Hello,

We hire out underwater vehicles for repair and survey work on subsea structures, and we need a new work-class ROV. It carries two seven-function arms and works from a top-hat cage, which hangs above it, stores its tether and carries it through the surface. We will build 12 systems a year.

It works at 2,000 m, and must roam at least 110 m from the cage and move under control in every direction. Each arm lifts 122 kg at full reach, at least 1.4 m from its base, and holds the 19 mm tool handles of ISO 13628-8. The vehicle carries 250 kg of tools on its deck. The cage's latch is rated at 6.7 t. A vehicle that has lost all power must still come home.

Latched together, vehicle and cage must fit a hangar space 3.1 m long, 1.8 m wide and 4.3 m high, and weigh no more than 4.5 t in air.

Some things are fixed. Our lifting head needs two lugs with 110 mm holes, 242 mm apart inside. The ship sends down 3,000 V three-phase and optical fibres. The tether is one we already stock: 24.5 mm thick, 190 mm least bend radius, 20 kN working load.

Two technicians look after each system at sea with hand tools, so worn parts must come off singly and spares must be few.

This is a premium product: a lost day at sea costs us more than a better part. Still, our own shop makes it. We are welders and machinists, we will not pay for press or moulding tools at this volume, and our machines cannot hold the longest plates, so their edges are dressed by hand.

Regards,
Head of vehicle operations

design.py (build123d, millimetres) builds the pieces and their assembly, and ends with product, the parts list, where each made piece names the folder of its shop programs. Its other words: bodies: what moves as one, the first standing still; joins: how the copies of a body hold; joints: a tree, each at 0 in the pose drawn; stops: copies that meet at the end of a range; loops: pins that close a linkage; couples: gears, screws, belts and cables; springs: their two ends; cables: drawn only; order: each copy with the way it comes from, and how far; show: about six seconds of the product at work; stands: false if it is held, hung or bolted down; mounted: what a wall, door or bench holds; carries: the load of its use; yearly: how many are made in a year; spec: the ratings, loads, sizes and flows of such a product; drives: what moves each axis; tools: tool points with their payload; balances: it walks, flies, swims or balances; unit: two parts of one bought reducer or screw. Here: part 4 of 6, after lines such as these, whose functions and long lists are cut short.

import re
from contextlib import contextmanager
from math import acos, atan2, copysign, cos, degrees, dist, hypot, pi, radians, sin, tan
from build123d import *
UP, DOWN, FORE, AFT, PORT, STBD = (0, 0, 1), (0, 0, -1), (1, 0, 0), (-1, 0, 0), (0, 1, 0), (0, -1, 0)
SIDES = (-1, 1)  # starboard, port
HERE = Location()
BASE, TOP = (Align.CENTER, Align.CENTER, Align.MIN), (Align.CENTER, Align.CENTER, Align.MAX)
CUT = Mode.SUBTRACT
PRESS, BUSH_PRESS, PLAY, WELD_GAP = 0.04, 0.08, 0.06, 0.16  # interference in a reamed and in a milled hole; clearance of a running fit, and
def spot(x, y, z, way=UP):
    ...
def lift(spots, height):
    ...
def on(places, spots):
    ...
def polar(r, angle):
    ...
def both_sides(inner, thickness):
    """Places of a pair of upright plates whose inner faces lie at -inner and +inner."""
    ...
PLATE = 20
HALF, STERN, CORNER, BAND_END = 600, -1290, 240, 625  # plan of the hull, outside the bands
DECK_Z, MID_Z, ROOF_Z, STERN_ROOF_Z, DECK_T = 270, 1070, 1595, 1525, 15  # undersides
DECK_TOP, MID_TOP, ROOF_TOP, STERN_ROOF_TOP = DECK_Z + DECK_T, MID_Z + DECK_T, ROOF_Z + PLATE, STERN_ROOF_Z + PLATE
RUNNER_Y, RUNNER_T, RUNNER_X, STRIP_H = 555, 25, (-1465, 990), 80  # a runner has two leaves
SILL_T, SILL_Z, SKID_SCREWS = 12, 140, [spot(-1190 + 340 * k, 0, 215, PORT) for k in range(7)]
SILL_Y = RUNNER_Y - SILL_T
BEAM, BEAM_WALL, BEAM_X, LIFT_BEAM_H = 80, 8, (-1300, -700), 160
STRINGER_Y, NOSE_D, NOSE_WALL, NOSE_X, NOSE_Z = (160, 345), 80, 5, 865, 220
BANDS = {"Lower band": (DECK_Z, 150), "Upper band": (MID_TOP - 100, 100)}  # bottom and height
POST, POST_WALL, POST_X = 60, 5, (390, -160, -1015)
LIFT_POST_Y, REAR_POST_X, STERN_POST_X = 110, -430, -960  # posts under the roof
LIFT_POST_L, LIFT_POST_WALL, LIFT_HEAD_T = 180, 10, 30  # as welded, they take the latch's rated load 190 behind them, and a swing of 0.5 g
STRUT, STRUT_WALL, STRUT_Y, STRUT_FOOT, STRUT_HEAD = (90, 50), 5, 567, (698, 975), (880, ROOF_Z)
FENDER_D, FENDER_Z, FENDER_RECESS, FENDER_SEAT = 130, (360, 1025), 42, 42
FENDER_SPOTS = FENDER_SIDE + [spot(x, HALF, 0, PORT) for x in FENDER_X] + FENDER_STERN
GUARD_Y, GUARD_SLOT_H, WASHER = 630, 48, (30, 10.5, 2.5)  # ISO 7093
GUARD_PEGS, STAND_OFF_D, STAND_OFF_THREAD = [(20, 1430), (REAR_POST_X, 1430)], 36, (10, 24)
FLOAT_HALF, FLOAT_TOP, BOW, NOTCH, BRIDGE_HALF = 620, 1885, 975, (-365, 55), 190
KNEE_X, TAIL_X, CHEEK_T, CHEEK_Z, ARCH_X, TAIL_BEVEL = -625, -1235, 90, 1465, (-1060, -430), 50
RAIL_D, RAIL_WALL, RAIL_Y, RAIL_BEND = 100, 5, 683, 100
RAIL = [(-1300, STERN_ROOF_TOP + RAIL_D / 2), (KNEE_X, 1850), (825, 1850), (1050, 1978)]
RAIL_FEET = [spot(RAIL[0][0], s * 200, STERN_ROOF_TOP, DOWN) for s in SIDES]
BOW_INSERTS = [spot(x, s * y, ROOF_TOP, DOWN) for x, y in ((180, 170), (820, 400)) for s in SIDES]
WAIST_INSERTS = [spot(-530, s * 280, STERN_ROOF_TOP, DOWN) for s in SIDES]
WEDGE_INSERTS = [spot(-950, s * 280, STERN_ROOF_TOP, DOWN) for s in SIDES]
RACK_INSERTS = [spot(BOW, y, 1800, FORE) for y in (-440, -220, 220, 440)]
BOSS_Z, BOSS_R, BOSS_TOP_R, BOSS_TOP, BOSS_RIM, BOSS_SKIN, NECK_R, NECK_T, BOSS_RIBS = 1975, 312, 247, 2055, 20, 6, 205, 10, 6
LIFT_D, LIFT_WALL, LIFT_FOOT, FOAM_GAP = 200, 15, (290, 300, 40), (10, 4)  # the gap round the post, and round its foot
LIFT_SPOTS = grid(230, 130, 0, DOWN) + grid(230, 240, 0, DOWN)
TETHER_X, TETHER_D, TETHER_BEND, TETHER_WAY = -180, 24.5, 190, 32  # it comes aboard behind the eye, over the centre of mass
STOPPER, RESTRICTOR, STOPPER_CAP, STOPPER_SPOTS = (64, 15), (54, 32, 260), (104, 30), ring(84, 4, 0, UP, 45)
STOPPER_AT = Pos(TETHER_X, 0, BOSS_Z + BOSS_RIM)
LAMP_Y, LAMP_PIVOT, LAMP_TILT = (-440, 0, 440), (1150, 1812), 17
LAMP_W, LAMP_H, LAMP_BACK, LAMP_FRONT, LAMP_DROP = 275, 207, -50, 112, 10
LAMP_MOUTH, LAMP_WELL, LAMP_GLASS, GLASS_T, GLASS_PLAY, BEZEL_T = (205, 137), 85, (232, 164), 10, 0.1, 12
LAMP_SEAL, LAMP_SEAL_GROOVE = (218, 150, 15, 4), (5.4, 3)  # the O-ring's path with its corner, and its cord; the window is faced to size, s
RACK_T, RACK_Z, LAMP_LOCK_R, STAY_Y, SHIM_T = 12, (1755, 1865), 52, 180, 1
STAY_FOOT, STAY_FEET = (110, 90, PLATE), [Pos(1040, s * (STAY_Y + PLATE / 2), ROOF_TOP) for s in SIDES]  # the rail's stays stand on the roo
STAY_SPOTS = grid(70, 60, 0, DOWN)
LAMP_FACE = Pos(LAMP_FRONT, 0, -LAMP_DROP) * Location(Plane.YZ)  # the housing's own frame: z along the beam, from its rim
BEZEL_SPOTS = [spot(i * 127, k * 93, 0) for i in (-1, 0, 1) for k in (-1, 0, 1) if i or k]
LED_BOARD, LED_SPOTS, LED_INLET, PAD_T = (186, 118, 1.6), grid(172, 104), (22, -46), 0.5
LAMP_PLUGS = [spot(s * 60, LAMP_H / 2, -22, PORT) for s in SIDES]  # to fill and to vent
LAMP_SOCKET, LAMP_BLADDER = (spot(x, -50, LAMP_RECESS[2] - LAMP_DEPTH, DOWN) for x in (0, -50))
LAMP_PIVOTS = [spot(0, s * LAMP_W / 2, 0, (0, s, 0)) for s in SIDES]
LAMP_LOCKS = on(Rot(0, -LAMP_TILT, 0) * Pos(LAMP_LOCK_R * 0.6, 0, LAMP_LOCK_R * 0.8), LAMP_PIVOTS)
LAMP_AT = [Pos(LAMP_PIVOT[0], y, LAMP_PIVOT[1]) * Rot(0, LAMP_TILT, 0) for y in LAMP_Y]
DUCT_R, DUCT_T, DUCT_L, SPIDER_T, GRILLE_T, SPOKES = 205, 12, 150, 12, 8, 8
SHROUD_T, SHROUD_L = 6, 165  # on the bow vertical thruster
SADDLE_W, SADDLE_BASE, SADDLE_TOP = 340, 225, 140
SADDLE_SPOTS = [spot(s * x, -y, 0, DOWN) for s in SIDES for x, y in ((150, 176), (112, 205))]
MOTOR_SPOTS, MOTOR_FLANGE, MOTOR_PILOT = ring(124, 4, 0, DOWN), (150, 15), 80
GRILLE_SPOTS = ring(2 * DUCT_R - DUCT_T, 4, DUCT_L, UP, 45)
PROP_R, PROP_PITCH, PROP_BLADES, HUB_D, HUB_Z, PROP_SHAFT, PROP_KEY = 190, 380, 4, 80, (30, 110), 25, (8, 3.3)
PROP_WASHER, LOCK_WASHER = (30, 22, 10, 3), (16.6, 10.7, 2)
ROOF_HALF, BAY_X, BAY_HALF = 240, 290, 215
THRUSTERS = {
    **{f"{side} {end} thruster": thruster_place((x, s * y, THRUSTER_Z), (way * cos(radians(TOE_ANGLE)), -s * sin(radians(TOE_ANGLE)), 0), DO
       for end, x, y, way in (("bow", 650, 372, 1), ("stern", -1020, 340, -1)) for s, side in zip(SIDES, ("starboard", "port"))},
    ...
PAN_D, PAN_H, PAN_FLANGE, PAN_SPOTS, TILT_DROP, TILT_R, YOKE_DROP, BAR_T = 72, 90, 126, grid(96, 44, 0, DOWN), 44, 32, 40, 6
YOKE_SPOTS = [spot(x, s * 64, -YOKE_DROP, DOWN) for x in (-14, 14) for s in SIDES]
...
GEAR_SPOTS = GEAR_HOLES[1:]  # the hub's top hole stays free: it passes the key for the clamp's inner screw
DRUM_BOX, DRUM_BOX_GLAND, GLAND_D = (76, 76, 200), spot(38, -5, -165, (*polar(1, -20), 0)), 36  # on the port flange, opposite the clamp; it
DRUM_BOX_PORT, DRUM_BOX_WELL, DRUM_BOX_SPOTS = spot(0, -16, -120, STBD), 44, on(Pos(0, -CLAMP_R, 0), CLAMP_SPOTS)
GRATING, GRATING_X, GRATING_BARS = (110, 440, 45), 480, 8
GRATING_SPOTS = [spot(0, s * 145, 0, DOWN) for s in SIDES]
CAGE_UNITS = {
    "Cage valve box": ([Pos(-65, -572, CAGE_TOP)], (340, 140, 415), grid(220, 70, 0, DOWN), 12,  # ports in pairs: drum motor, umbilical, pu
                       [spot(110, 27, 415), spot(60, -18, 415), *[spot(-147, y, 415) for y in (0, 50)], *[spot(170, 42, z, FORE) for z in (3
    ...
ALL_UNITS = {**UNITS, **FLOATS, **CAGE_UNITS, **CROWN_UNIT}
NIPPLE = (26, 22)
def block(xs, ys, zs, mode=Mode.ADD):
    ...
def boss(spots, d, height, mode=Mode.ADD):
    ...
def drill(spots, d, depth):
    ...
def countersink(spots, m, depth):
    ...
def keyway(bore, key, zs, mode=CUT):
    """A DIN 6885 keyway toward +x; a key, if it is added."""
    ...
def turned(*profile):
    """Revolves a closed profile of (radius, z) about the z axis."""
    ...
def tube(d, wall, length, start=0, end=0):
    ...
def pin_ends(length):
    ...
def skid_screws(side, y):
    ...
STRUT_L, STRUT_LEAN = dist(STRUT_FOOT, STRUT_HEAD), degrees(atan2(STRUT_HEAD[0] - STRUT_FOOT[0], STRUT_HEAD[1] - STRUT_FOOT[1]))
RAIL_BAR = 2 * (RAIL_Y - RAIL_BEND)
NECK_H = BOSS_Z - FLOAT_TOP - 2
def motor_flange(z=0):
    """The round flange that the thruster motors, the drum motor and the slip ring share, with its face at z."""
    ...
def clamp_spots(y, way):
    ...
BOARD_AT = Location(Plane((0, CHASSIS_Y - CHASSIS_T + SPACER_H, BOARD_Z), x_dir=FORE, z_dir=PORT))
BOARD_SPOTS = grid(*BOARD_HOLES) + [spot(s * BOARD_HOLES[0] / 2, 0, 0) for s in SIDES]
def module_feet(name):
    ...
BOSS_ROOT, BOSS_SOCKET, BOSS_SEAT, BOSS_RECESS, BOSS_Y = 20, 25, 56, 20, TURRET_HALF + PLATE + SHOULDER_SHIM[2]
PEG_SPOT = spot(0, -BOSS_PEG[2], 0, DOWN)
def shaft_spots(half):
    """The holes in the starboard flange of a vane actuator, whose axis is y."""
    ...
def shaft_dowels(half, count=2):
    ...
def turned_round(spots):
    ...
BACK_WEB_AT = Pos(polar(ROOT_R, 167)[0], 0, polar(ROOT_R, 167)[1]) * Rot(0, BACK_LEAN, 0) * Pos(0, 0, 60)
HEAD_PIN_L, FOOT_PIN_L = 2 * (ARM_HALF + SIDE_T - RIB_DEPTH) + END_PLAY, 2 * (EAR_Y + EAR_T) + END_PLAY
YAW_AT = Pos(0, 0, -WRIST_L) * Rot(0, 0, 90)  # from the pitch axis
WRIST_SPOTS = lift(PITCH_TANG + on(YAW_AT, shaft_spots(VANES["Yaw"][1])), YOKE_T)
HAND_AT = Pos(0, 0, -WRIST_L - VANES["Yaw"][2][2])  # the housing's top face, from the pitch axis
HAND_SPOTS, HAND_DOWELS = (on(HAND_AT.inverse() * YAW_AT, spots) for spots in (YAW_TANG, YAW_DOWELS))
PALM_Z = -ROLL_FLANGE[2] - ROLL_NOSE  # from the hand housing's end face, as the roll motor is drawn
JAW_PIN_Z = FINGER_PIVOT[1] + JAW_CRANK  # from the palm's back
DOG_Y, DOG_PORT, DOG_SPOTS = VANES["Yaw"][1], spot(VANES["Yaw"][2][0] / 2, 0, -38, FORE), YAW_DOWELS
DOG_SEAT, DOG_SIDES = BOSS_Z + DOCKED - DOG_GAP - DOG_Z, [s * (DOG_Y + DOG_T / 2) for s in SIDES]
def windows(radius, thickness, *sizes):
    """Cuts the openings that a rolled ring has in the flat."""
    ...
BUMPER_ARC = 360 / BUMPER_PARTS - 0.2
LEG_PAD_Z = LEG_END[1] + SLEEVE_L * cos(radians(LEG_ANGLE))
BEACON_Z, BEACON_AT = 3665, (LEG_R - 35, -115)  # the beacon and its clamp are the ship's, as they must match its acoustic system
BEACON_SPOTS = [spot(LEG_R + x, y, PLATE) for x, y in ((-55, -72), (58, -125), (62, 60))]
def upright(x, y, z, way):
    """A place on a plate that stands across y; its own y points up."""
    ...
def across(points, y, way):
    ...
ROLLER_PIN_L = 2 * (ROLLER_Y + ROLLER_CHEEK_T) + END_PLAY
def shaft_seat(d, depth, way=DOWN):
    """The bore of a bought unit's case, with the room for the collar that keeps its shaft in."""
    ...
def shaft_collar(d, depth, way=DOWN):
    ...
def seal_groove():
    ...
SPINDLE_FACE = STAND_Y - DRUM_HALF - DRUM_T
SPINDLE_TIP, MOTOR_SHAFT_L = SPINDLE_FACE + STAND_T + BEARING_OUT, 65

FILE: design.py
def make_gear_spindle():
    """Its pilot passes the stand and centres the cap; an O-ring seals its shoulder."""
    (d, t), pilot, neck, bore = SPINDLE_FLANGE, (BEARING[1] - PLAY) / 2, BEARING[1] / 2, (GEAR_INPUT + 0.1) / 2
    with BuildPart() as part:
        turned((bore, SPINDLE_TIP), (pilot - 1, SPINDLE_TIP), (pilot, SPINDLE_TIP - 1), (pilot, SPINDLE_FACE), (d / 2, SPINDLE_FACE), (d / 2, SPINDLE_FACE - t), (neck, SPINDLE_FACE - t),
               (neck, 10 - SPINDLE_L), (neck + 5, 10 - SPINDLE_L), (neck + 5, -SPINDLE_L), (bore, -SPINDLE_L))
        add(Pos(0, 0, SPINDLE_FACE - CAP_SEAL_GROOVE[1]) * seal_groove(), mode=CUT)
        drill(lift(SPINDLE_SPOTS, SPINDLE_FACE), *SPINDLE_THREAD)
    return part.part


def make_gear_input():
    """The first sun wheel, with a keyed socket for the motor's shaft."""
    sun, depth = -SPINDLE_L - 0.1, MOTOR_SHAFT_L - CAP_BLOCK[2] + BEARING_OUT + 3
    with BuildPart() as part:
        boss([spot(0, 0, sun)], GEAR_INPUT, SPINDLE_TIP - sun)
        boss([spot(0, 0, sun, DOWN)], *SUN)
        drill([spot(0, 0, SPINDLE_TIP)], PROP_SHAFT, depth)
        keyway(PROP_SHAFT, PROP_KEY, (SPINDLE_TIP - depth, SPINDLE_TIP))
    return part.part


def make_tether_clamp():
    """Screwed down on the starboard flange, it squeezes the tether's jacket by 1."""
    length, (width, depth) = TETHER_CLAMP[0], CLAMP_GROOVE
    with BuildPart() as part:
        Box(*TETHER_CLAMP, align=TOP)
        block((-length, length), (-width / 2, width / 2), (-depth, 0), CUT)
        drill(DRUM_BOX_SPOTS, 10, TETHER_CLAMP[2])
    return part.part


def make_drum_junction_box():
    """The tether ends in its gland; its cores and fibres are joined in oil to the slip ring's tails, which come in an oil-filled hose."""
    with BuildPart() as part:
        Box(*DRUM_BOX, align=TOP)
        fillet(part.edges().filter_by(Axis.Z), 6)
        boss(lift([DRUM_BOX_GLAND], -12), GLAND_D, NIPPLE[1] + 12)
        drill(lift([DRUM_BOX_PORT], NIPPLE[1]), DRUM_BOX_WELL, NIPPLE[1])
        boss([DRUM_BOX_PORT], *NIPPLE)
        drill(DRUM_BOX_SPOTS, 10, 28)
    return part.part


CORE_SLOT, DEAD_TURNS, TETHER_LAY = (25, 200, 0, 30), 7, 24.6  # the tether leaves the core beside the starboard flange


def make_drum_core():
    with BuildPart() as part:
        add(tube(2 * CORE_R, CORE_T, 2 * DRUM_HALF))
        windows(CORE_R, CORE_T, CORE_SLOT)
    return part.part


STUB_SHOULDER = STAND_Y + STAND_T + BEARING_OUT - BEARING[2] - DRUM_HALF - DRUM_T
STUB_L = STUB_SHOULDER + BEARING[2] - BEARING_OUT + OUTER_SEAL_AT + OUTER_SEAL[2]
STUB_SEAT_R, STUB_PILOT_R, STUB_NECK_R, STUB_SPIGOT = BEARING[0] / 2 + 0.015, (STUB_PILOT - PLAY) / 2, INNER_SEAL[0] / 2, 12  # the seat is ground to m6, and the neck for its seal


def make_stub_shaft():
    """z = 0 is the drum flange's outer face."""
    d, t = STUB_FLANGE
    seat, pilot, bore, end = STUB_SEAT_R, STUB_PILOT_R, STUB_BORE / 2, -STUB_SPIGOT
    with BuildPart() as part:
        turned((bore, end), (pilot - 1, end), (pilot, end + 1), (pilot, 0), (d / 2, 0), (d / 2, t), (STUB_NECK_R, t), (STUB_NECK_R, STUB_SHOULDER), (seat, STUB_SHOULDER), (seat, STUB_L - 1),
               (seat - 1, STUB_L), (bore + 1, STUB_L), (bore, STUB_L - 1))
        keyway(STUB_BORE, STUB_KEY, (end, STUB_L))
        countersink(lift(STUB_SPOTS, t), 10, t)
    return part.part


def make_bearing_inner():
    """With its rollers."""
    bore, _, width = BEARING
    with BuildPart() as part:
        turned((bore / 2, 0), (45, 0), (45, 5), (52, 5), (52, width - 5), (45, width - 5), (45, width), (bore / 2, width))
    return part.part


def make_bearing_outer():
    _, d, width = BEARING
    with BuildPart() as part:
        turned((d / 2, 0), (45.5, 0), (45.5, 4.95), (52.04, 4.95), (52.04, width - 4.95), (45.5, width - 4.95), (45.5, width), (d / 2, width))
    return part.part


DRUM_MOTOR_PORTS = [spot(-48, 30, z, AFT) for z in (-172, -208)] + [Rot(0, 0, -30) * spot(50, 0, -90, FORE)]
DRIVE_D, SLIP_RING_Z = 50, (-125, -30)  # of its housing
SLIP_RING_PORT = Pos(CAP_BLOCK[0] / 2 - 6, 0, sum(SLIP_RING_Z) / 2) * Rot(0, 65, 0)  # it leans inboard, clear of the leg


def spigot():
    boss([HERE], SPIGOT[0] - PLAY, SPIGOT[1])
    drill([spot(0, 0, SPIGOT[1])], DRIVE_D + 0.1, SPIGOT[1])
    shaft_seat(DRIVE_D, 60, UP)

def make_drum_motor():
    with BuildPart() as part:
        turned((0, 0), (50, 0), (50, -60), (53, -60), (53, -140), (45, -150), (45, -215), (30, -240), (0, -240))
        block((-48, 48), (10, 50), (-222, -158))
        motor_flange()
        add(Pos(0, 0, -MOTOR_SEAL_GROOVE[1]) * tube(SPIGOT[0] - PLAY + 2 * MOTOR_SEAL_GROOVE[0], *MOTOR_SEAL_GROOVE), mode=CUT)
        boss(DRUM_MOTOR_PORTS, *NIPPLE)
        spigot()
    return part.part


def make_slip_ring():
    with BuildPart() as part:
        with BuildSketch(Plane.XY.offset(SLIP_RING_Z[0])):
            RectangleRounded(*CAP_BLOCK[:2], 8)
        extrude(amount=SLIP_RING_Z[1] - SLIP_RING_Z[0])
        drill(on(Pos(0, 0, SLIP_RING_Z[0]), MOTOR_SPOTS), 18, SLIP_RING_Z[1] - SLIP_RING_Z[0])
        boss([spot(0, 0, 0, DOWN)], 100, -SLIP_RING_Z[1])
        motor_flange()
        boss([SLIP_RING_PORT], *NIPPLE)
        spigot()
    return part.part


DRIVE_REACH = STAND_Y + STAND_T + CAP_BLOCK[2] - DRUM_HALF - DRUM_T
ROTOR_PORT = spot(0, 0, DRIVE_REACH + STUB_SPIGOT)


def make_drum_motor_shaft():
    with BuildPart() as part:
        boss([spot(0, 0, -60)], DRIVE_D, 60 + SPIGOT[1])
        shaft_collar(DRIVE_D, 60, UP)
        boss([HERE], PROP_SHAFT - 0.02, MOTOR_SHAFT_L)
        chamfer(part.edges().filter_by(GeomType.CIRCLE).sort_by(Axis.Z)[-1], 1)
        keyway(PROP_SHAFT, PROP_KEY, (MOTOR_SHAFT_L - 36, MOTOR_SHAFT_L - 4), Mode.ADD)
    return part.part


def make_slip_ring_rotor():
    reach = DRIVE_REACH
    with BuildPart() as part:
        boss([spot(0, 0, -60)], DRIVE_D, 60 + reach - STUB_L - 2)
        shaft_collar(DRIVE_D, 60, UP)
        boss([HERE], STUB_BORE - PLAY, reach + STUB_SPIGOT)
        keyway(STUB_BORE, STUB_KEY, (reach - STUB_L + 4, reach + STUB_SPIGOT - 4), Mode.ADD)
        boss([ROTOR_PORT], *NIPPLE)
    return part.part


# ---------------------------------------------------------------- where each copy goes, what joins it, and in which order

PLACES, BODIES, JOINS, STEPS = {}, {"cage": [], "tether": [], "vehicle": []}, [], [[]]
JOINTS, DRIVES, LOOPS, STOPS, SPRINGS, TOOLS = [], [], [], [], [], []
SCREW_NAMES = {"ISO4762": "Screw", "ISO10642": "Sunk screw", "ISO7380": "Button screw", "ISO4017": "Hexagon screw"}
CAP, FLUSH, BUTTON, HEXAGON = SCREW_NAMES
DOWELS, DIAMOND_PINS = {}, {}
SCREWS = {}  # all go in with thread locker, which also keeps the sea out of the threads


def numbers(vector):
    return [round(v, 4) + 0 for v in vector]


class Fitter:
    """Fits copies to one body, in one frame of reference."""

    def __init__(self, body, frame=HERE):
        self.body, self.frame = body, frame

    def at(self, place=HERE, body=None):
        return Fitter(body or self.body, self.frame * place)

    def point(self, *xyz):
        return numbers((self.frame * Pos(*xyz)).position)

    def way(self, way):
        return numbers((self.frame * Pos(*way)).position - self.frame.position)

    def copy(self, piece, place=HERE, **joins):
        PLACES.setdefault(piece, []).append(self.frame * place)
        name = f"{piece}-{len(PLACES[piece])}"
        BODIES.setdefault(self.body, []).append(name)
        JOINS.extend([name, other, kind] for kind, others in joins.items() for other in ([others] if isinstance(others, str) else others))
        return name

    def step(self, names, way=UP, travel=800):
        """way: where they come from, or a list of straight moves from their place outward."""
        STEPS[-1].append({"put": names, **({"path": [self.way(move) for move in way]} if isinstance(way, list) else {"from": self.way(way), "travel": travel})})
        return names

    def put(self, piece, place=HERE, way=UP, travel=800, **joins):
        return self.step([self.copy(piece, place, **joins)], way, travel)[0]

    def screws(self, m, length, spots, standard=CAP, aside=None):
        """aside: where there is no way straight on, how far out they start, and the moves that bring them there; y counts outboard."""
        piece = f"{SCREW_NAMES[standard]} M{m}x{length}"
        SCREWS[piece], ways = (standard, m, length), {}
        for s in spots:
            side = -1 if aside and s.position.Y < 0 else 1
            ways.setdefault((tuple(Fitter(self.body, s).way(UP)), side), []).append(self.copy(piece, s))
        for (way, side), names in ways.items():
            self.step(names, [Vector(way) * aside[0], *[(x, side * y, z) for x, y, z in aside[1:]]] if aside else way, length + 10)

    def dowels(self, length, spots, plate, d=DOWEL):
        """Pressed in until they are flush with the plate, at these spots on its outer face. The second of a pair, and each of a ring, is a diamond pin that is relieved toward their middle."""
        middle, pull = sum((s.position for s in spots), Vector()) / len(spots), PULL_THREAD if d == DOWEL else None
        for k, s in enumerate(spots):
            if k or len(spots) > 2:
                piece, inward = f"Diamond pin {d}x{length}", (s.inverse() * Pos(middle)).position
                DIAMOND_PINS[piece] = (d, length, (DOWEL_SEAT if pull else d) + PRESS, pull)
                s = s * Rot(0, 0, degrees(atan2(inward.Y, inward.X)))
            else:
                piece = f"Dowel {d}x{length}"
                DOWELS[piece] = (d, length, pull)
            self.at(s).put(piece, Pos(0, 0, -length), travel=length + 10, press=plate)

    @contextmanager
    def group(self, name, way=UP, travel=800):
        STEPS.append([])
        yield
        steps = STEPS.pop()
        STEPS[-1].append({"group": name, "steps": steps})
        self.step([f"@{name}"], way, travel)

    def joint(self, name, axis, limits=None, place=HERE, kind="hinge", **more):
        """A joint on this body; gives the fitter of the body that it moves, which has the joint's name."""
        moved = self.at(place, name)
        JOINTS.append({"name": name, "type": kind, "on": self.body, "moves": name, "at": moved.point(0, 0, 0), "axis": moved.way(axis), **({"range": limits} if limits else {}), **more})
        return moved

    def unit(self, name, ways, grip=DECK_T, aside=None, standard=FLUSH):
        places, _, feet, m, _ = ALL_UNITS[name]
        for place, way in zip(places, ways):
            self.put(name, place, way, 1500)
            if name in FEET:
                self.screws(m, FEET[name] + grip - 2, on(place, [s * HUNG for s in lift(feet, -FEET[name])]), aside=aside)
            else:
                self.screws(m, grip + 20, lift(on(place, feet), grip), standard, aside)

    def kept_pin(self, piece, place, length, **joins):
        """A pin along y, with a washer screwed to each end."""
        name = self.put(piece, place, PORT, 200, **joins)
        for end in on(place, pin_ends(length)):
            self.at(end).put("Large washer", travel=20)
            self.at(end).screws(10, 16, [spot(0, 0, WASHER[2])], BUTTON)
        return name


def drive(joint, by, rated, peak, speed, **more):
    DRIVES.append({"joint": joint.body, "by": list(by), "rated": rated, "peak": peak, "speed": speed, **more})


def along(start, way, x_dir):
    return Location(Plane(start, x_dir=x_dir, z_dir=way))


def outboard(s):
    return (0, s, 0)


cage, stopper, vehicle = Fitter("cage"), Fitter("tether"), Fitter("vehicle")


def fit_cage_base():
    deck = cage.put("Cage deck", Pos(0, 0, CAGE_Z))
    ribs = [cage.put("Latch rib", Pos(0, 0, CAGE_Z) * Rot(0, 0, angle), DOWN, weld=deck) for angle in DOG_ANGLES]
    collar = cage.put("Collar", Pos(0, 0, COLLAR_Z), DOWN, weld=[deck, *ribs])
    cage.put("Cage rim", Pos(0, 0, CAGE_Z - RIM_H), DOWN, weld=[deck, *ribs])
    cage.put("Docking ring", Pos(0, 0, DOCK_Z), DOWN, weld=collar)
    cheeks = [cage.put("Roller cheek", place, weld=deck) for place in both_sides(ROLLER_Y, ROLLER_CHEEK_T)]
    cage.put("Fairlead", Pos(TETHER_X, 0, FAIRLEAD_Z), FORE, weld=cheeks)
    cage.put("Spring bridge", NIP_AT * Pos(0, 0, NIP_BRIDGE), AFT, weld=cheeks)
    for turn in (HERE, ROUND):
        for s in SIDES:
            cage.put("Eye guide", turn * Pos(s * EYE_GUIDE_X, 0, 0), weld=deck)
    for angle in DOG_ANGLES:
        cage.put("Docking pad", Pos(0, 0, PAD_Z) * Rot(0, 0, angle), DOWN)
    seats = lift(on(Pos(0, 0, DOCK_Z), DOCK_SPOTS), PAD_SEAT)
    cage.step([cage.copy("Large washer", s) for s in seats], DOWN)
    cage.screws(10, 30, lift(seats, WASHER[2]), BUTTON)
    for k in range(BUMPER_PARTS):
        middle = 360 * k / BUMPER_PARTS
        cage.put("Bumper", Pos(0, 0, BUMPER_Z) * Rot(0, 0, middle - BUMPER_ARC / 2), (*polar(1, middle), 0))
    cage.screws(12, 60, lift(on(Pos(0, 0, BUMPER_Z), BUMPER_SPOTS), FENDER_SEAT), FLUSH)
    for k, place in enumerate(DOG_AT):
        base = cage.at(place)
        dog = base.joint(f"latch {k + 1}", STBD, [0, DOG_SWING])
        with base.group(dog.body, [(0, 0, 2), (-12, 0, 0), (0, 0, 800)]):
            drive(dog, base.step([base.copy("Latch actuator"), dog.copy("Latch actuator shaft")]), 300, 300, 30)
            for s, y, turn in zip(SIDES, DOG_SIDES, (HERE, ROUND)):
                dog.dowels(30, on(turn, shaft_dowels(DOG_Y + DOG_T)), dog.put("Latch hook", Pos(0, y, 0), outboard(s)))
            dog.screws(10, 35, turned_round(shaft_spots(DOG_Y + DOG_T)))
        base.screws(10, 30, lift(DOG_SPOTS, CAGE_T))
    idle_at, seat = Pos(NIP_AT.position), upright(0, -ROLLER_Y - ROLLER_CHEEK_T, 0, STBD)
    nip, loader = cage.joint("nip", AFT, list(NIP_TRAVEL), idle_at, kind="slide"), cage.at(NIP_AT)
    with cage.group("nip"):
        loader.at(body=nip.body).put("Roller fork")
        nip.joint("idle roller", PORT).put("Idle roller", upright(0, 0, 0, PORT))
        spring = loader.put("Nip spring", Pos(0, 0, NIP_SEAT))
        loader.put("Spring cup", Pos(0, 0, NIP_SEAT + NIP_SPRING[1]))
    for x, end in zip(FORK_PINS, NIP_TRAVEL):
        STOPS.append({"joint": nip.body, "at": end, "between": [nip.kept_pin("Roller pin", upright(-x, 0, 0, PORT), ROLLER_PIN_L), cheeks[0]]})
    loader.screws(*NIP_SCREW, [spot(0, 0, NIP_BRIDGE)])
    SPRINGS.append({"copy": spring, "from": [nip.body, loader.point(0, 0, NIP_SEAT)], "to": [cage.body, loader.point(0, 0, NIP_SEAT + NIP_SPRING[1])]})
    pinch = cage.joint("pinch roller", PORT, place=Pos(TETHER_X + ROLLER_X, 0, ROLLER_Z))
    pinch.at(body=cage.body).put("Roller bush", ROUND * seat, PORT, 100, press=cheeks[1])
    pinch.put("Drive roller", upright(0, 0, 0, STBD))
    drive(pinch, cage.step([pinch.at(body="cage").copy("Roller motor", seat), pinch.copy("Roller motor shaft", seat)], STBD, 200), 45, 60, 800)
    pinch.at(seat, "cage").screws(8, 20, lift(ROLLER_SPOTS, 10))
    cage.put("Chute", Pos(0, ROLLER_Y, 0))
    cage.screws(8, 40, lift(CHUTE_SPOTS, ROLLER_Y + ROLLER_CHEEK_T))


def fit_winch():
    carriage = cage.joint("traverse", PORT, [-TRAVERSE, TRAVERSE], kind="slide")
    lead = cage.joint("lead screw", PORT, place=Pos(LEAD_AT[0], 0, LEAD_AT[1]))
    drum = carriage.joint("drum", STBD, place=Pos(0, 0, DRUM_Z), after=LATCH_OPEN)  # it turns as far as the tether's range allows
    rotor = carriage.joint("drum rotor", STBD, place=Pos(0, 0, DRUM_Z))
    axle, outer, stands = drum.at(body=carriage.body), STAND_Y + STAND_T, []

    def stand(s):
        stands.append(carriage.put("Stand" if s > 0 else "Drive stand", both_sides(STAND_Y, STAND_T)[s > 0], outboard(s)))
        seats = across(GUIDE_AT, s * outer, outboard(s))
        bushes = carriage.step([carriage.copy("Guide bush", seat) for seat in seats], outboard(s))
        carriage.screws(6, 16, lift(on(seats, GUIDE_SPOTS), GUIDE_LIP), FLUSH)
        return bushes[0]

    with cage.group("winch"):
        bushes = [stand(-1)]
        nut = upright(LEAD_AT[0], -STAND_Y, LEAD_AT[1], PORT)
        carriage.step([carriage.copy("Lead nut", nut), lead.copy("Lead screw", upright(0, 0, 0, PORT))], PORT)
        carriage.screws(8, 25, lift(on(nut, NUT_SPOTS), 12))
        with carriage.group("gaiter", PORT):
            gaiter = carriage.put("Gaiter", nut)
            carriage.put("Hose clip", nut * Pos(0, 0, 2), STBD, clamp=gaiter)
        for place in across(TIE_AT, -STAND_Y, PORT):
            carriage.put("Tie bar", place, PORT)
        carriage.screws(12, 75, across(TIE_AT, -outer, STBD))
        with drum.group("drum", PORT):
            core = drum.put("Drum core", upright(0, -DRUM_HALF, 0, PORT))
            ends = [upright(0, s * (DRUM_HALF + DRUM_T), 0, outboard(s)) for s in SIDES]
            for s, piece, end in zip(SIDES, ("Drive flange", "Drum flange"), ends):
                drum.put(piece, end, outboard(s), weld=core)
            drum.put("Tether clamp", ends[0] * Pos(0, CLAMP_R, -DRUM_T), [(0, 20, 0), (0, 0, -CLAMP_R), (0, -300, 0)])
            drum.put("Drum junction box", DRUM_BOX_AT, [(0, -20, 0), (13, 0, HAND_HOLE[1] - CLAMP_R), (0, 400, 0)])
            drum.screws(10, 60, on(ends, CLAMP_SPOTS), FLUSH)
            stub = drum.put("Stub shaft", ends[1], PORT)
            drum.screws(10, 35, lift(on(ends[1], STUB_SPOTS), STUB_FLANGE[1]), FLUSH)
            drum.step([drum.copy("Drum gear hub", ends[0]), axle.copy("Drum gear spindle", ends[0]), rotor.copy("Drum gear input", ends[0])], STBD)
            drum.screws(12, 40, lift(on(ends[0], GEAR_SPOTS), GEAR_FLANGE[1]), FLUSH)
            axle.put("Cap seal", ends[0] * Pos(0, 0, SPINDLE_FACE - CAP_SEAL_GROOVE[1] / 2), STBD)
        caps = [upright(0, s * outer, 0, outboard(s)) for s in SIDES]
        axle.screws(16, 50, lift(on(caps[0], SPINDLE_SPOTS), -SPINDLE_WELL[1]))
        bushes.append(stand(1))
        carriage.screws(12, 75, across(TIE_AT, outer, PORT))
        seat = caps[1] * Pos(0, 0, BEARING_OUT - BEARING[2])
        axle.put("Inner seal", caps[1] * Pos(0, 0, INNER_SEAL_AT - STAND_T), PORT, press=stands[1])
        axle.step([drum.copy("Bearing inner ring", seat, press=stub), axle.copy("Bearing outer ring", seat)], PORT)
        for s, cap in zip(SIDES, caps):
            axle.put("Cap seal", cap * Pos(0, 0, CAP_SEAL_GROOVE[1] / 2), outboard(s))
            lid = axle.put("Bearing cap", cap, outboard(s))
            axle.screws(12, 55, lift(on(cap, BEARING_CAP_SPOTS), CAP_BLOCK[2]))
            for piece, place in zip(("Fill plug", "Bearing compensator"), on(cap, OIL_PORTS)[::-s]):
                axle.put(piece, place, travel=100)
        axle.put("Outer seal", caps[1] * Pos(0, 0, OUTER_SEAL_AT + OUTER_SEAL[2]) * HUNG, PORT, press=lid)
        axle.put("Motor seal", DRUM_MOTOR_AT * Pos(0, 0, -MOTOR_SEAL_GROOVE[1] / 2), STBD)
        # At 20 cc the motor gives 52 Nm from 183 bar, and the drum 5,900 Nm (5,400 running, with 168 bar across the motor): 26 kN on the first layer, the vehicle's weight in air.
        # The drum then turns at 33 degrees a second. In service the valve box's relief valve holds the motor to 135 bar, and so the drum to 4,350 Nm and the tether to 19 kN.
        # The motor's pressure control is set to 120 bar: under 770 Nm, as with a vehicle that floats, it swivels back to 4 cc, and 11 L/min give the full speed.
        drive(drum, axle.step([axle.copy("Drum motor", DRUM_MOTOR_AT), rotor.copy("Drum motor shaft", DRUM_MOTOR_AT)], STBD), 5400, 5900, 130, brake=True)
        axle.step([axle.copy("Slip ring", SLIP_RING_AT), drum.copy("Slip ring rotor", SLIP_RING_AT * Rot(0, 0, 180))], PORT)
        for place, aside in ((DRUM_MOTOR_AT, None), (SLIP_RING_AT, (20 - SLIP_RING_Z[0],))):
            axle.screws(10, 30, lift(on(place, MOTOR_SPOTS), MOTOR_FLANGE[1]), aside=aside)
        for place in across(GUIDE_AT, -BRACKET_Y - GUIDE_SOCKET, PORT):
            cage.put("Guide rod", place, PORT, 1000)
        for s, place, bush in zip(SIDES, both_sides(BRACKET_Y, PLATE), bushes):
            with cage.group(f"winch bracket {s + 2}", outboard(s)):
                bracket = cage.put("Traverse bracket" if s > 0 else "Winch bracket", place)
                cage.put("Lead bush", upright(LEAD_AT[0], s * BRACKET_Y, LEAD_AT[1], outboard(-s)), outboard(-s), press=bracket)
            cage.screws(16, 50, across(GUIDE_AT, s * (BRACKET_Y + PLATE), outboard(s)))
            STOPS.append({"joint": carriage.body, "at": s * TRAVERSE, "between": [bush, bracket]})
        seat = upright(0, BRACKET_Y + PLATE, 0, PORT)
        drive(carriage, cage.step([lead.at(body="cage").copy("Traverse motor", seat), lead.copy("Traverse motor shaft", seat)], PORT), 4000, 6000, 15)
        lead.at(seat, "cage").screws(8, 25, lift(SERVO_MOTOR_SPOTS, 10))
    cage.screws(12, 35, lift(on(both_sides(BRACKET_Y, PLATE), BRACKET_SPOTS), CAGE_T))
    return axle, drum


def fit_dome():
    for name in CAGE_UNITS:
        cage.unit(name, [STBD if name == "Cage valve box" else UP], aside=None if name == "Cage anode" else (175, (0, 900, 0)))
    cage.put("Grating", Pos(GRATING_X, 0, CAGE_TOP))
    cage.screws(12, 40, lift(on(Pos(GRATING_X, 0, CAGE_TOP), GRATING_SPOTS), CAGE_T))
    with cage.group("dome", UP, 1400):
        crown = cage.put("Crown ring", Pos(0, 0, CROWN_Z))
        top = cage.put("Crown plate", Pos(0, 0, CROWN_TOP), weld=crown)
        for place in both_sides(CLEVIS_Y, CLEVIS_T):
            cage.put("Clevis cheek", Pos(0, 0, CROWN_TOP) * place, weld=top)
        legs, heading = [], Vector(-sin(radians(LEG_ANGLE)), 0, cos(radians(LEG_ANGLE)))
        for place in LEG_AT:
            leg = cage.at(place)
            pad = leg.put("Leg pad", Pos(0, 0, LEG_PAD_Z), FORE, weld=crown)
            sleeve = leg.put("Leg sleeve", along((LEG_END[0], 0, LEG_END[1]), heading, (heading.Z, 0, -heading.X)), FORE, weld=pad)
            legs.append(leg.put("Leg", way=FORE, weld=sleeve))
        cage.put("Hoop", Pos(0, 0, HOOP_Z), weld=legs)
        cage.put("Beacon bracket", Pos(0, 0, BEACON_Z), DOWN, weld=legs[0])
        for place, leg in zip(LEG_AT, legs):
            cage.put("Leg foot", Pos(0, 0, CAGE_TOP) * place, DOWN, weld=leg)
        cage.screws(12, 25, on(Pos(0, 0, BEACON_Z), BEACON_SPOTS))
        cage.unit("Umbilical termination", [DOWN], CROWN_PLATE, standard=CAP)
    cage.screws(16, 35, lift(on(Pos(0, 0, CAGE_TOP), on(LEG_AT, FOOT_SPOTS)), CAGE_T))


def fit_frame():
    put = vehicle.put
    sills = [put("Sill", both_sides(SILL_Y, SILL_T)[0])]
    beams = [put("Cross beam", along((x, -SILL_Y, DECK_Z - BEAM / 2), PORT, UP), weld=sills[0]) for x in BEAM_X]
    beams.append(put("Lift beam", along((0, -SILL_Y, DECK_Z - LIFT_BEAM_H / 2), PORT, UP), weld=sills[0]))
    sills.append(put("Sill", both_sides(SILL_Y, SILL_T)[1], PORT, weld=beams))
    inner, outer = ([put("Stringer", place, weld=beams[-1]) for place in both_sides(y, PLATE)] for y in STRINGER_Y)
    put("Middle nose bar", along((NOSE_X, -STRINGER_Y[0], NOSE_Z), PORT, UP), FORE, weld=inner)
    for k, s in enumerate(SIDES):
        put("Side nose bar", along((NOSE_X + 56, s * SILL_Y, NOSE_Z + 5), outboard(-s), UP), FORE, weld=[outer[k], sills[k]])
    deck = put("Lower deck", Pos(0, 0, DECK_Z), weld=sills + beams[1:] + inner + outer)
    band_at = {name: Pos(0, 0, low + height / 2) for name, (low, height) in BANDS.items()}
    lower = put("Lower band", band_at["Lower band"], weld=[deck, beams[0]])
    for place in both_sides(HALF - PLATE, PLATE):
        put("Wedge", place, weld=[deck, lower])
    posts = [[put("Side post", Pos(x, s * (HALF - PLATE - POST / 2), DECK_TOP), weld=deck) for x in POST_X] for s in SIDES]
    columns = [put("Lower lift post", Pos(0, s * LIFT_POST_Y, DECK_TOP), weld=deck) for s in SIDES]
    for place, flip, row in zip(UNITS["Arm valve pack"][0], (Pos(0, 0, -PLATE), Rot(180, 0, 0)), posts):
        put("Shelf", place * flip, weld=row[0])
    stand = put("Camera stand", Pos(LOWER_PAN.position.X, 0, DECK_TOP), weld=deck)
    put("Camera seat", LOWER_PAN, weld=stand)
    mid = put("Mid deck", Pos(0, 0, MID_Z), weld=posts[0] + posts[1] + columns)
    put("Upper band", band_at["Upper band"], weld=mid)
    for name, place in THRUSTERS.items():
        if "vertical" not in name:
            put("Saddle", place, weld=mid)
    saddle, knee = put("Saddle", THRUSTERS["bow vertical thruster"], weld=mid), (SADDLE_W + PLATE) / 2
    for s in SIDES:
        put("Deck knee", Pos(BAY_X, s * knee, MID_Z), FORE, weld=[mid, saddle])
    columns = [put("Upper lift post", Pos(0, s * LIFT_POST_Y, MID_TOP), weld=mid) for s in SIDES]
    rear = [put("Stern post", Pos(x, y, MID_TOP), weld=mid) for x, y in ((REAR_POST_X, -LIFT_POST_Y), (REAR_POST_X, LIFT_POST_Y), (STERN_POST_X, 0))]
    struts = [put("Strut", Pos(STRUT_FOOT[0], s * (STRUT_Y + STRUT[1] / 2), STRUT_FOOT[1]) * Rot(0, STRUT_LEAN, 0), outboard(s), weld=mid) for s in SIDES]
    for (x, z), row in zip(GUARD_PEGS, (columns, rear)):
        for s, post in zip(SIDES, row):
            put("Stand-off", spot(x, s * (LIFT_POST_Y + BEAM / 2), z, outboard(s)), outboard(s), weld=post)
    head = put("Lift head", Pos(0, 0, ROOF_Z - LIFT_HEAD_T), weld=columns)
    roof = put("Roof plate", Pos(0, 0, ROOF_Z), weld=[head, *struts])
    put("Stern roof plate", Pos(0, 0, STERN_ROOF_Z), weld=rear)
    for s, side in zip(SIDES, ARMS):
        saddle = put("Saddle", THRUSTERS[f"{side} vertical thruster"], weld=roof)
        for k in SIDES:
            put("Roof knee", Pos(sum(NOTCH) / 2 + k * knee, s * ROOF_HALF, ROOF_TOP) * Rot(0, 0, s * 90), outboard(s), weld=[roof, saddle])


def fit_bullet():
    put = vehicle.put
    with vehicle.group("lift bullet"):
        foot = put("Lift foot", Pos(0, 0, ROOF_TOP))
        post = put("Lift post", Pos(0, 0, ROOF_TOP + LIFT_FOOT[2]), weld=foot)
        ribs = [put("Boss rib", Pos(0, 0, BOSS_Z) * Rot(0, 0, 360 * (k + 0.5) / BOSS_RIBS), weld=post) for k in range(BOSS_RIBS)]
        neck = put("Boss neck", Pos(0, 0, BOSS_Z - NECK_H), weld=ribs)
        rim = put("Boss rim", Pos(0, 0, BOSS_Z), weld=[post, neck, *ribs])
        eye = put("Lift eye", Pos(0, 0, BOSS_TOP), weld=rim)
        for piece, y in zip(("Long boss gusset", "Short boss gusset"), DOG_SIDES):
            for s in SIDES:
                put(piece, Pos(0, 0, BOSS_Z + BOSS_RIM) * Rot(0, 0, s * DOG_ANGLES[1]) * Pos(0, s * y, 0), weld=[rim, eye])
        put("Boss cone", Pos(0, 0, BOSS_TOP), weld=rim)
    vehicle.screws(16, 90, lift(on(Pos(0, 0, ROOF_TOP), LIFT_SPOTS), PLATE + LIFT_HEAD_T), aside=(100, (0, 900, 0)))
    stopper.put("Tether stopper", STOPPER_AT)
    put("Stopper cap", STOPPER_AT)
    vehicle.screws(8, 45, lift(on(STOPPER_AT, STOPPER_SPOTS), STOPPER_CAP[1]))

def fit_thruster(name):
    base = vehicle.at(THRUSTERS[name])
    rotor, back = base.joint(name, UP), base.way((0, 0, -420 if "bow" in name else -DUCT_L - 30))
    with vehicle.group(name, [base.way((0, 1100, 0))] if "vertical" in name else [back, (0, 900 if "port" in name else -900, 0)]):
        duct = base.put("Duct")
        spider = base.put("Spider", way=DOWN, weld=duct)
        if name == "bow vertical thruster":
            base.put("Inlet shroud", Pos(0, 0, -SPIDER_T - SHROUD_L), DOWN, weld=spider)
        drive(rotor, base.step([base.copy("Thruster motor"), rotor.copy("Thruster motor shaft")], DOWN), 130, 150, 7200)
        base.screws(10, 25, lift(MOTOR_SPOTS, SPIDER_T + MOTOR_FLANGE[1]))
        rotor.put("Propeller")
        rotor.put("Propeller washer", Pos(0, 0, HUB_Z[1]))
        rotor.put("Lock washer", Pos(0, 0, HUB_Z[1] + PROP_WASHER[2]))
        rotor.screws(10, 30, [spot(0, 0, HUB_Z[1] + PROP_WASHER[2] + LOCK_WASHER[2])])
        base.put("Grille", Pos(0, 0, DUCT_L))
        base.screws(6, 20, lift(GRILLE_SPOTS, GRILLE_T))
    base.screws(10, 30, lift(SADDLE_SPOTS, SPIDER_T), aside=(290,) if name == "bow vertical thruster" else None)


OVER_BAND, BELOW_BAND, UNDER_BAND = (0, 0, BANDS["Lower band"][1] - 10), (0, 0, 12 - BANDS["Upper band"][1]), (BANDS["Upper band"][1] + 30, (20, 0, 0), (0, 900, 0))
POD_ENDS = [POD_AT * Pos(0, 0, POD_L / 2), POD_AT * Rot(0, 180, 0) * Pos(0, 0, POD_L / 2)]  # fore and aft


def fit_pod():
    pod = vehicle.at(POD_AT)
    cradles = [vehicle.put("Pod cradle", POD_AT * Pos(0, 0, x), [OVER_BAND, (0, 800, 0)]) for x in POD_CLAMP_X]
    pod.screws(12, 45, on([Pos(0, 0, x) for x in POD_CLAMP_X], clamp_spots(-POD_CLAMP[1] - DECK_T, STBD)), FLUSH)
    with vehicle.group("pod", [OVER_BAND, (0, 800, 0)]):
        shell = pod.put("Pod tube", clamp=cradles)
        for k, end in enumerate(POD_ENDS):
            cap = vehicle.at(end)
            with cap.group(f"pod cap {k + 1}"):
                lid = cap.put("Pod cap")
                for z in POD_GROOVES:
                    cap.put("Pod seal", Pos(0, 0, -z), DOWN)
                cap.step([cap.copy("Socket", s) for s in POD_SOCKETS])
                cap.put("Relief valve", POD_VALVE)
                if k == 0:
                    with cap.group("chassis", DOWN):
                        chassis = cap.put("Chassis")
                        cap.step([cap.copy("Spacer", s, press=chassis) for s in lift(on(BOARD_AT, BOARD_SPOTS), -SPACER_H)], STBD)
                        for name in MODULES:
                            cap.put(name, way=STBD)
                            cap.screws(3, 8, lift(module_feet(name), CHASSIS_T))
                        cap.put("Chassis ring", way=DOWN)
                        cap.screws(6, 12, lift(POD_RING_SPOTS, CHASSIS_T))
                        cap.put("Control board", BOARD_AT, PORT)
                        cap.screws(3, 8, lift(on(BOARD_AT, BOARD_SPOTS), BOARD[2]))
                    cap.screws(6, 16, lift(CHASSIS_SPOTS, CHASSIS_T))
                    cap.put("Earth lug", EARTH_AT, DOWN)
                    cap.screws(6, 12, lift([EARTH_AT], LUG[2]))
                else:
                    cap.put("Leak probe", PROBE_AT, DOWN, glue=lid)
            cap.screws(*CAP_SCREW, lift(CAP_SPOTS, CAP_T), HEXAGON)
    for x in POD_CLAMP_X:
        vehicle.put("Pod clamp", POD_AT * Pos(0, 0, x) * Rot(0, 0, 180), [OVER_BAND, (0, 800, 0)], clamp=shell)
        pod.screws(12, 160, on(Pos(0, 0, x), clamp_spots(POD_CLAMP[1], PORT)))
    for place in (POD_ENDS[0] * BOND_AT[0], BOND_AT[1]):
        vehicle.put("Earth lug", place, [vehicle.at(place).way((0, 0, 35)), OVER_BAND, (0, 800, 0)])
        vehicle.screws(6, 12, lift([place], LUG[2]), aside=(35, OVER_BAND, (0, 800, 0)))


CAMERA_HEADS = {}


def fit_cameras(name, place, tilt, limits, ys):
    base = vehicle.at(place)
    pan = base.joint(f"{name} pan", UP, [-170, 170])
    head = CAMERA_HEADS[name] = pan.joint(f"{name} tilt", PORT, limits, Pos(0, 0, -TILT_DROP) * Rot(0, tilt, 0))
    parts = base.step([base.copy("Pan base"), pan.copy("Pan head"), head.copy("Tilt yoke")], [(0, 0, -PAN_H - 5), (900, 0, 0)])
    drive(pan, parts[:2], 20, 27, 30)
    drive(head, parts[1:], 20, 27, 30)
    base.screws(8, 20, lift(PAN_SPOTS, 8), FLUSH, (130, (900, 0, 0)))
    with head.group(f"{name} cameras", FORE, 1200):
        head.put(f"{name.capitalize()} camera bar")
        head.step([head.copy("Camera", Pos(0, y, 0)) for y in ys], DOWN)
        head.screws(8, 20, lift(on([Pos(0, y, 0) for y in ys], CAMERA_SPOTS), BAR_T))
    head.screws(8, 20, lift(YOKE_SPOTS, BAR_T), aside=(130, (900, 0, 0)) if name == "upper" else None)


ARM_LINKS, ARM_AXES = {}, ("azimuth", "shoulder", "elbow", "pitch", "yaw", "roll", "jaw")


def unfolded(side, axis):
    """The arm's other axes while this one goes through its range: the forearm is out of its stowed place."""
    return {"heading": 0, **{f"{side} {other}": 90 * (other == "elbow") for other in ARM_AXES if other != axis}}


def fit_hand(side, yaw):
    hand = yaw.at(YAW_AT.inverse() * HAND_AT)
    housing = hand.put("Hand housing", way=DOWN)
    hand.dowels(30, lift(HAND_DOWELS, HAND_FLOOR), housing)
    hand.screws(10, 30, lift(HAND_SPOTS, HAND_FLOOR))
    end = hand.at(Pos(0, 0, -HAND_L))
    roll = end.joint(f"{side} roll", UP)
    palm = roll.at(Pos(0, 0, PALM_Z))
    jaw = palm.joint(f"{side} jaw", DOWN, [0, JAW_STROKE], kind="slide", after=unfolded(side, "jaw"))
    parts = end.step([end.copy("Roll motor"), roll.copy("Roll motor shaft"), jaw.copy("Jaw piston")], DOWN)
    drive(roll, parts[:2], 85, 90, 210)
    drive(jaw, parts[1:], 7100, 7450, 20)
    end.screws(6, 20, lift(ROLL_SPOTS, ROLL_FLANGE[2]), FLUSH)
    fork = palm.put("Palm", way=DOWN)
    palm.dowels(16, lift(PALM_DOWELS, PALM_T), fork, PALM_DOWEL)
    palm.screws(6, 16, lift(PALM_SPOTS, PALM_T), FLUSH)
    crank = (0, -FINGER_PIVOT[0], JAW_CRANK)
    for k, turn in enumerate((HERE, Rot(0, 0, 180))):
        finger = palm.joint(f"{side} finger {k + 1}", FORE, [0, 50], turn * Pos(0, *FINGER_PIVOT))
        with finger.group(finger.body, PORT):
            blank = finger.put("Finger")
            for s in SIDES:
                finger.put("Finger bush", spot(s * FINGER_T / 2, 0, 0, (-s, 0, 0)), (s, 0, 0), press=blank)
        finger.at(body=palm.body).put("Finger pin", spot(-FINGER_PIN_L / 2, 0, 0, FORE), FORE, press=fork)
        LOOPS.append({"between": [finger.body, jaw.body], "type": "slot", "at": finger.point(*crank), "axis": finger.way(FORE), "along": finger.way(Vector(crank).normalized())})
    jaw.put("Jaw pin", spot(-JAW_PIN_L / 2, 0, JAW_PIN_Z, FORE), FORE, press=parts[2])
    TOOLS.append({"on": fork, "at": palm.point(0, 0, -58), "payload_kg": 122})
    return hand


def fit_forearm(side, upper, fork):
    fore = upper.joint(f"{side} elbow", STBD, [0, 270], Pos(ELBOW[0], 0, ELBOW[1]))
    pitch = fore.joint(f"{side} pitch", STBD, [-90, 90], Pos(0, 0, -FOREARM_L), after=unfolded(side, "pitch"))
    yaw = pitch.joint(f"{side} yaw", PORT, [-90, 90], YAW_AT)
    elbow_shaft, pitch_shaft, yaw_shaft, turns = fore.at(body=upper.body), pitch.at(body=fore.body), yaw.at(body=pitch.body), (HERE, ROUND)
    with fore.group(f"{side} forearm", FORE):
        right = fore.put("Forearm side")
        fore.put("Forearm web", way=PORT, weld=right)
        fore.put("Servo block", way=PORT)
        drive(fore, fore.step([fore.copy("Elbow actuator"), elbow_shaft.copy("Elbow actuator shaft")], PORT), 1300, 1500, 50)
        drive(pitch, pitch.step([pitch.copy("Pitch actuator"), pitch_shaft.copy("Pitch actuator shaft")], PORT), 750, 850, 70)
        for turn, plate in zip(turns, (right, fore.put("Forearm side", ROUND, PORT))):
            fore.dowels(30, lift(on(turn, ELBOW_DOWELS), FORE_T), plate)
            pitch_shaft.dowels(30, on(turn, shaft_dowels(FORE_HALF + FORE_T)), plate)
        fore.screws(6, 20, lift(turned_round(SERVO_SPOTS), FORE_T - FORE_RECESS), FLUSH)
        fore.screws(10, 30, lift(turned_round(ELBOW_TANG), FORE_T), FLUSH)
        pitch_shaft.screws(10, 30, turned_round(shaft_spots(FORE_HALF + FORE_T)), FLUSH)
        yokes = [pitch.put("Wrist yoke", way=FORE)]
        drive(yaw, pitch.step([yaw.copy("Yaw actuator"), yaw_shaft.copy("Yaw actuator shaft")], AFT), 450, 520, 70)
        yokes.append(pitch.put("Rear yoke", ROUND, AFT))
        for turn, plate in zip(turns, yokes):
            pitch.dowels(24, lift(on(turn, PITCH_DOWELS), YOKE_T), plate)
            yaw_shaft.dowels(24, on(turn, shaft_dowels(VANES["Yaw"][1] + YOKE_T)), plate)
        for turn, standard in zip(turns, (FLUSH, BUTTON)):
            pitch.screws(10, 25, on(turn, WRIST_SPOTS), standard)
        hand = fit_hand(side, yaw)
    for turn, plate in zip(turns, fork):
        elbow_shaft.put("Elbow shim", turn * Pos(0, -VANES["Elbow"][1], 0), FORE)
        elbow_shaft.dowels(30, on(turn, shaft_dowels(ARM_HALF + LINK_T, 4)), plate)
    elbow_shaft.screws(10, 30, turned_round(shaft_spots(ARM_HALF + LINK_T)), FLUSH)
    return fore, pitch, hand


def fit_arm(side, s, seat):
    base = vehicle.at(seat)
    turret = base.joint(f"{side} azimuth", UP, [s * TOE_IN - 120, s * TOE_IN + 120], Rot(0, 0, -s * TOE_IN))
    top, pivot = turret.at(Pos(0, 0, PEDESTAL_H)), turret.at(Pos(SHOULDER[0], 0, SHOULDER[1]))
    upper = pivot.joint(f"{side} shoulder", PORT, [0, 120], after=unfolded(side, "shoulder"))
    lean = degrees(atan2(CYLINDER_HEAD[0] - CYLINDER_FOOT[0], CYLINDER_HEAD[1] - CYLINDER_FOOT[1]))
    barrel = upper.joint(f"{side} barrel", PORT, [-20, 20], Pos(CYLINDER_HEAD[0], 0, CYLINDER_HEAD[1]) * Rot(0, lean, 0))
    rod = barrel.joint(f"{side} ram", UP, [0, STROKE], kind="slide")
    LOOPS.append({"between": [rod.body, turret.body], "at": rod.point(0, 0, -CYLINDER_L), "axis": rod.way(PORT)})
    base.put("Plinth", way=FORE)
    with base.group(f"{side} arm", FORE):
        drive(turret, base.step([base.copy("Azimuth actuator"), turret.copy("Azimuth actuator shaft")]), 1500, 1800, 40)
        with top.group(f"{side} turret"):
            plate = top.put("Turret plate")
            web = pivot.put("Turret web", way=FORE)
            for k, place in zip(SIDES, both_sides(TURRET_HALF, PLATE)):
                pivot.put("Turret cheek", place, outboard(k), weld=[plate, web])
            ears = [pivot.put("Turret ear", place, FORE, weld=web) for place in both_sides(EAR_Y, EAR_T)]
            top.put("Manifold", way=DOWN)
            top.screws(10, 40, lift(MANIFOLD_SPOTS, TURRET_T))
        top.dowels(40, lift(TURRET_DOWELS, TURRET_T), plate)
        top.screws(12, 45, lift(TURRET_SPOTS, TURRET_T))
        with upper.group(f"{side} upper arm"):
            right = upper.put("Upper arm right", Pos(0, -ARM_HALF, 0))
            webs = [upper.put("Front web", Pos(ARM_KINK[0], 0, ARM_KINK[1]), PORT, weld=right), upper.put("Back web", BACK_WEB_AT, PORT, weld=right)]
            sides = [right, upper.put("Upper arm left", Pos(0, ARM_HALF, 0), PORT, weld=webs)]
            for k, seat in zip(SIDES, sides):
                upper.put("Shoulder bush", spot(0, k * (ARM_HALF + SIDE_T), 0, outboard(k)), outboard(k), press=seat)
            inward = Vector(-CYLINDER_HEAD[0], 0, -CYLINDER_HEAD[1]).normalized()
            drive(upper, upper.step([barrel.copy("Cylinder barrel"), rod.copy("Cylinder rod")], inward), 3150, 4000, 30)  # with the arm level; the crank gives 1,650 Nm stowed and 2,450 at the low end
            barrel.at(body=upper.body).kept_pin("Cylinder head pin", spot(0, 0, 0, PORT), HEAD_PIN_L, press=sides)
        bosses, shim = [upright(0, k * BOSS_Y, 0, outboard(k)) for k in SIDES], SHOULDER_SHIM[2]
        pivot.step([pivot.copy("Shoulder shim", place) for place in lift(bosses, -PLATE - 2 * shim)], FORE)
        pivot.put("Shoulder pin", spot(0, 0, 0, PORT), PORT)
        for k, place in zip(SIDES, bosses):
            pivot.put("Shoulder shim", place * Pos(0, 0, -shim), outboard(k))
            with pivot.group(f"{side} shoulder boss {k + 2}", outboard(k)):
                pivot.dowels(BOSS_PEG[1], lift([place * PEG_SPOT], BOSS_PEG[1] / 2), pivot.put("Shoulder boss", place), BOSS_PEG[0])
        pivot.screws(12, 55, lift(bosses, BOSS_SEAT))
        pivot.kept_pin("Cylinder foot pin", spot(CYLINDER_FOOT[0], 0, CYLINDER_FOOT[1], PORT), FOOT_PIN_L, press=ears)
        ARM_LINKS[side] = (base, top, upper, barrel, *fit_forearm(side, upper, sides))
    base.screws(16, 90, lift(PEDESTAL_SPOTS, PLINTH_T + DECK_T))


def fit_inserts(float_name, spots):
    for s in spots:
        vehicle.at(s).put("Insert", glue=float_name)


def fit_roof():
    put = vehicle.put
    with vehicle.group("stern floats", [(-BOSS_R, 0, 0), (0, 0, 800)]):
        waist = put("Waist float")
        stern = put("Stern float", way=AFT, glue=waist)
        put("Bridge float", way=FORE, glue=waist)
        for s, place in zip(SIDES, both_sides(FLOAT_HALF - CHEEK_T, CHEEK_T)):
            put("Float cheek", place, outboard(s), glue=[waist, stern])
        fit_inserts(waist, WAIST_INSERTS)
        fit_inserts(stern, WEDGE_INSERTS)
    with vehicle.group("bow float", [(BOSS_R, 0, 0), (0, 0, 800)]):
        fit_inserts(put("Bow float"), BOW_INSERTS + RACK_INSERTS)
    for spots, aside in ((BOW_INSERTS[:2], (60, (0, 900, 0))), (BOW_INSERTS[2:], None), (WAIST_INSERTS, (130, (0, 900, 0))), (WEDGE_INSERTS, (60, (250, 0, 0), (0, 900, 0)))):
        vehicle.screws(16, 50, lift(spots, PLATE), aside=aside)
    corners = [Vector(x, 0, z) for x, z in RAIL]
    runs = [(b - a).normalized() for a, b in zip(corners, corners[1:])]
    with vehicle.group("rail"):
        bars = [put("Rail stern bar", along(corners[0] + Vector(0, -RAIL_BAR / 2, 0), PORT, DOWN))]
        ends = []
        for s in SIDES:
            side, inboard = Vector(0, s * RAIL_Y, 0), Vector(0, -s, 0)
            elbow = lambda corner, run: along(corner + side + (run + inboard) * RAIL_BEND, run.cross(inboard), -run)
            last = put("Rail elbow", elbow(corners[0], runs[0]), weld=bars[0])
            for piece, start, run in zip(("Rail stern slope", "Rail side", "Rail bow slope"), (corners[0] + runs[0] * RAIL_BEND, *corners[1:3]), runs):
                last = put(piece, along(start + side, run, (run.Z, 0, -run.X)), outboard(s), weld=last)
            ends.append(put("Rail elbow", elbow(corners[3], -runs[2]), outboard(s), weld=last))
        bars.append(put("Rail bow bar", along(corners[3] + Vector(0, -RAIL_BAR / 2, 0), PORT, DOWN), weld=ends))
        stays = [put("Rail stay", place, DOWN, weld=bars[1]) for place in both_sides(STAY_Y, PLATE)]
        for place, stay in zip(STAY_FEET, stays):
            put("Stay foot", place, DOWN, weld=stay)
        rack = put("Lamp rack", way=AFT, travel=300, weld=stays)
        for y in LAMP_Y:
            for place in both_sides(LAMP_W / 2 + SHIM_T, PLATE):
                put("Lamp cheek", Pos(LAMP_PIVOT[0], y, LAMP_PIVOT[1]) * place, FORE, weld=rack)
    vehicle.screws(12, 40, lift(on(STAY_FEET, STAY_SPOTS), PLATE), FLUSH)
    vehicle.screws(16, 40, lift(RACK_INSERTS, RACK_T))
    vehicle.screws(10, 30, lift(RAIL_FEET, PLATE))
    for k, place in enumerate(LAMP_AT):
        lamp = vehicle.at(place * LAMP_FACE)
        with vehicle.group(f"lamp {k + 1}", FORE):
            lamp.put("Lamp housing")
            lamp.put("Socket", LAMP_SOCKET, DOWN)
            lamp.put("Bladder", way=DOWN)
            lamp.put("Thermal pad", Pos(0, 0, -LAMP_WELL))
            lamp.put("LED board", Pos(0, 0, PAD_T - LAMP_WELL))
            lamp.screws(3, 8, lift(LED_SPOTS, LED_BOARD[2] + PAD_T - LAMP_WELL))
            lamp.put("Lamp seal", Pos(0, 0, LAMP_SEAL[3] / 2 - GLASS_T - GLASS_PLAY - LAMP_SEAL_GROOVE[1]))
            lamp.put("Lamp window", Pos(0, 0, -GLASS_T))
            lamp.put("Lamp bezel")
            lamp.screws(6, 25, lift(BEZEL_SPOTS, BEZEL_T), FLUSH)
            lamp.step([lamp.copy("Fill plug", s) for s in LAMP_PLUGS], PORT, 30)
        for s, pivot, lock in zip(SIDES, on(place, LAMP_PIVOTS), on(place, LAMP_LOCKS)):
            put("Lamp shim", along((pivot.position + lock.position) / 2, outboard(s), lock.position - pivot.position), [(0, 0, -200), (800, 0, 0)])
        vehicle.screws(12, 35, lift(on(place, LAMP_PIVOTS + LAMP_LOCKS), SHIM_T + PLATE))


def fit_runners():
    outside = RUNNER_Y + 2 * RUNNER_T
    for s, side in zip(SIDES, ARMS):
        for leaf in range(2):
            vehicle.put("Runner", both_sides(RUNNER_Y + leaf * RUNNER_T, RUNNER_T)[s > 0], outboard(s))
        vehicle.put(f"{side.capitalize()} wear strip", Pos(0, s * outside, 0), outboard(s))
        vehicle.screws(10, 80, skid_screws(s, outside + PLATE), FLUSH)


def fit_skin():
    for s, panel, guard in zip(SIDES, both_sides(HALF, PLATE), both_sides(GUARD_Y, PLATE)):
        vehicle.put("Side panel", panel, outboard(s))
        vehicle.put("Side guard", guard, outboard(s))
        pegs = [spot(x, s * (GUARD_Y + PLATE), z, outboard(s)) for x, z in GUARD_PEGS]
        vehicle.step([vehicle.copy("Large washer", peg) for peg in pegs], outboard(s))
        vehicle.screws(10, 40, lift(pegs, WASHER[2]), BUTTON)
    vehicle.put("Stern panel", way=AFT)
    for z in FENDER_Z:
        vehicle.put("Stern fender", Pos(0, 0, z), AFT)
        for s in SIDES:
            vehicle.put("Side fender", Pos(0, 0, z) * Rot(90 + 90 * s, 0, 0), outboard(s))
        vehicle.screws(12, 80, lift(on(Pos(0, 0, z), FENDER_SPOTS), PLATE + FENDER_SEAT), FLUSH)


TETHER_RATIO, TETHER_OUT = pi * CORE_R / 180, 130000  # mm of tether a degree, on the first of six layers; and what they pay out
LATCH_OPEN = {f"latch {k + 1}": DOG_SWING for k in range(len(DOG_ANGLES))}
DRUM_MOTOR_AT = upright(0, -STAND_Y - STAND_T - CAP_BLOCK[2], 0, PORT) * Rot(0, 0, 180)
SLIP_RING_AT = upright(0, STAND_Y + STAND_T + CAP_BLOCK[2], 0, STBD)
DRUM_BOX_AT = upright(0, DRUM_HALF, CLAMP_R, PORT)
TETHER_EXIT, RESTRICTOR_TIP = (TETHER_X, 0, FAIRLEAD_Z), (0, 0, STOPPER[1] + RESTRICTOR[2])

fit_cage_base()
winch, spool = fit_winch()
fit_dome()
# The vehicle docks on the cage's heading: the eye guides turn it from 38 degrees off, and key it. A dead one that hangs further off is lifted by its eye.
JOINTS.append({"name": "tether", "type": "cord", "on": "cage", "moves": "tether", "at": TETHER_EXIT, "axis": DOWN, "range": [-DOCKED, TETHER_OUT], "after": LATCH_OPEN})
JOINTS.append({"name": "heading", "type": "hinge", "on": "tether", "moves": "vehicle", "at": numbers(STOPPER_AT.position), "axis": UP, "holds_by": "load"})
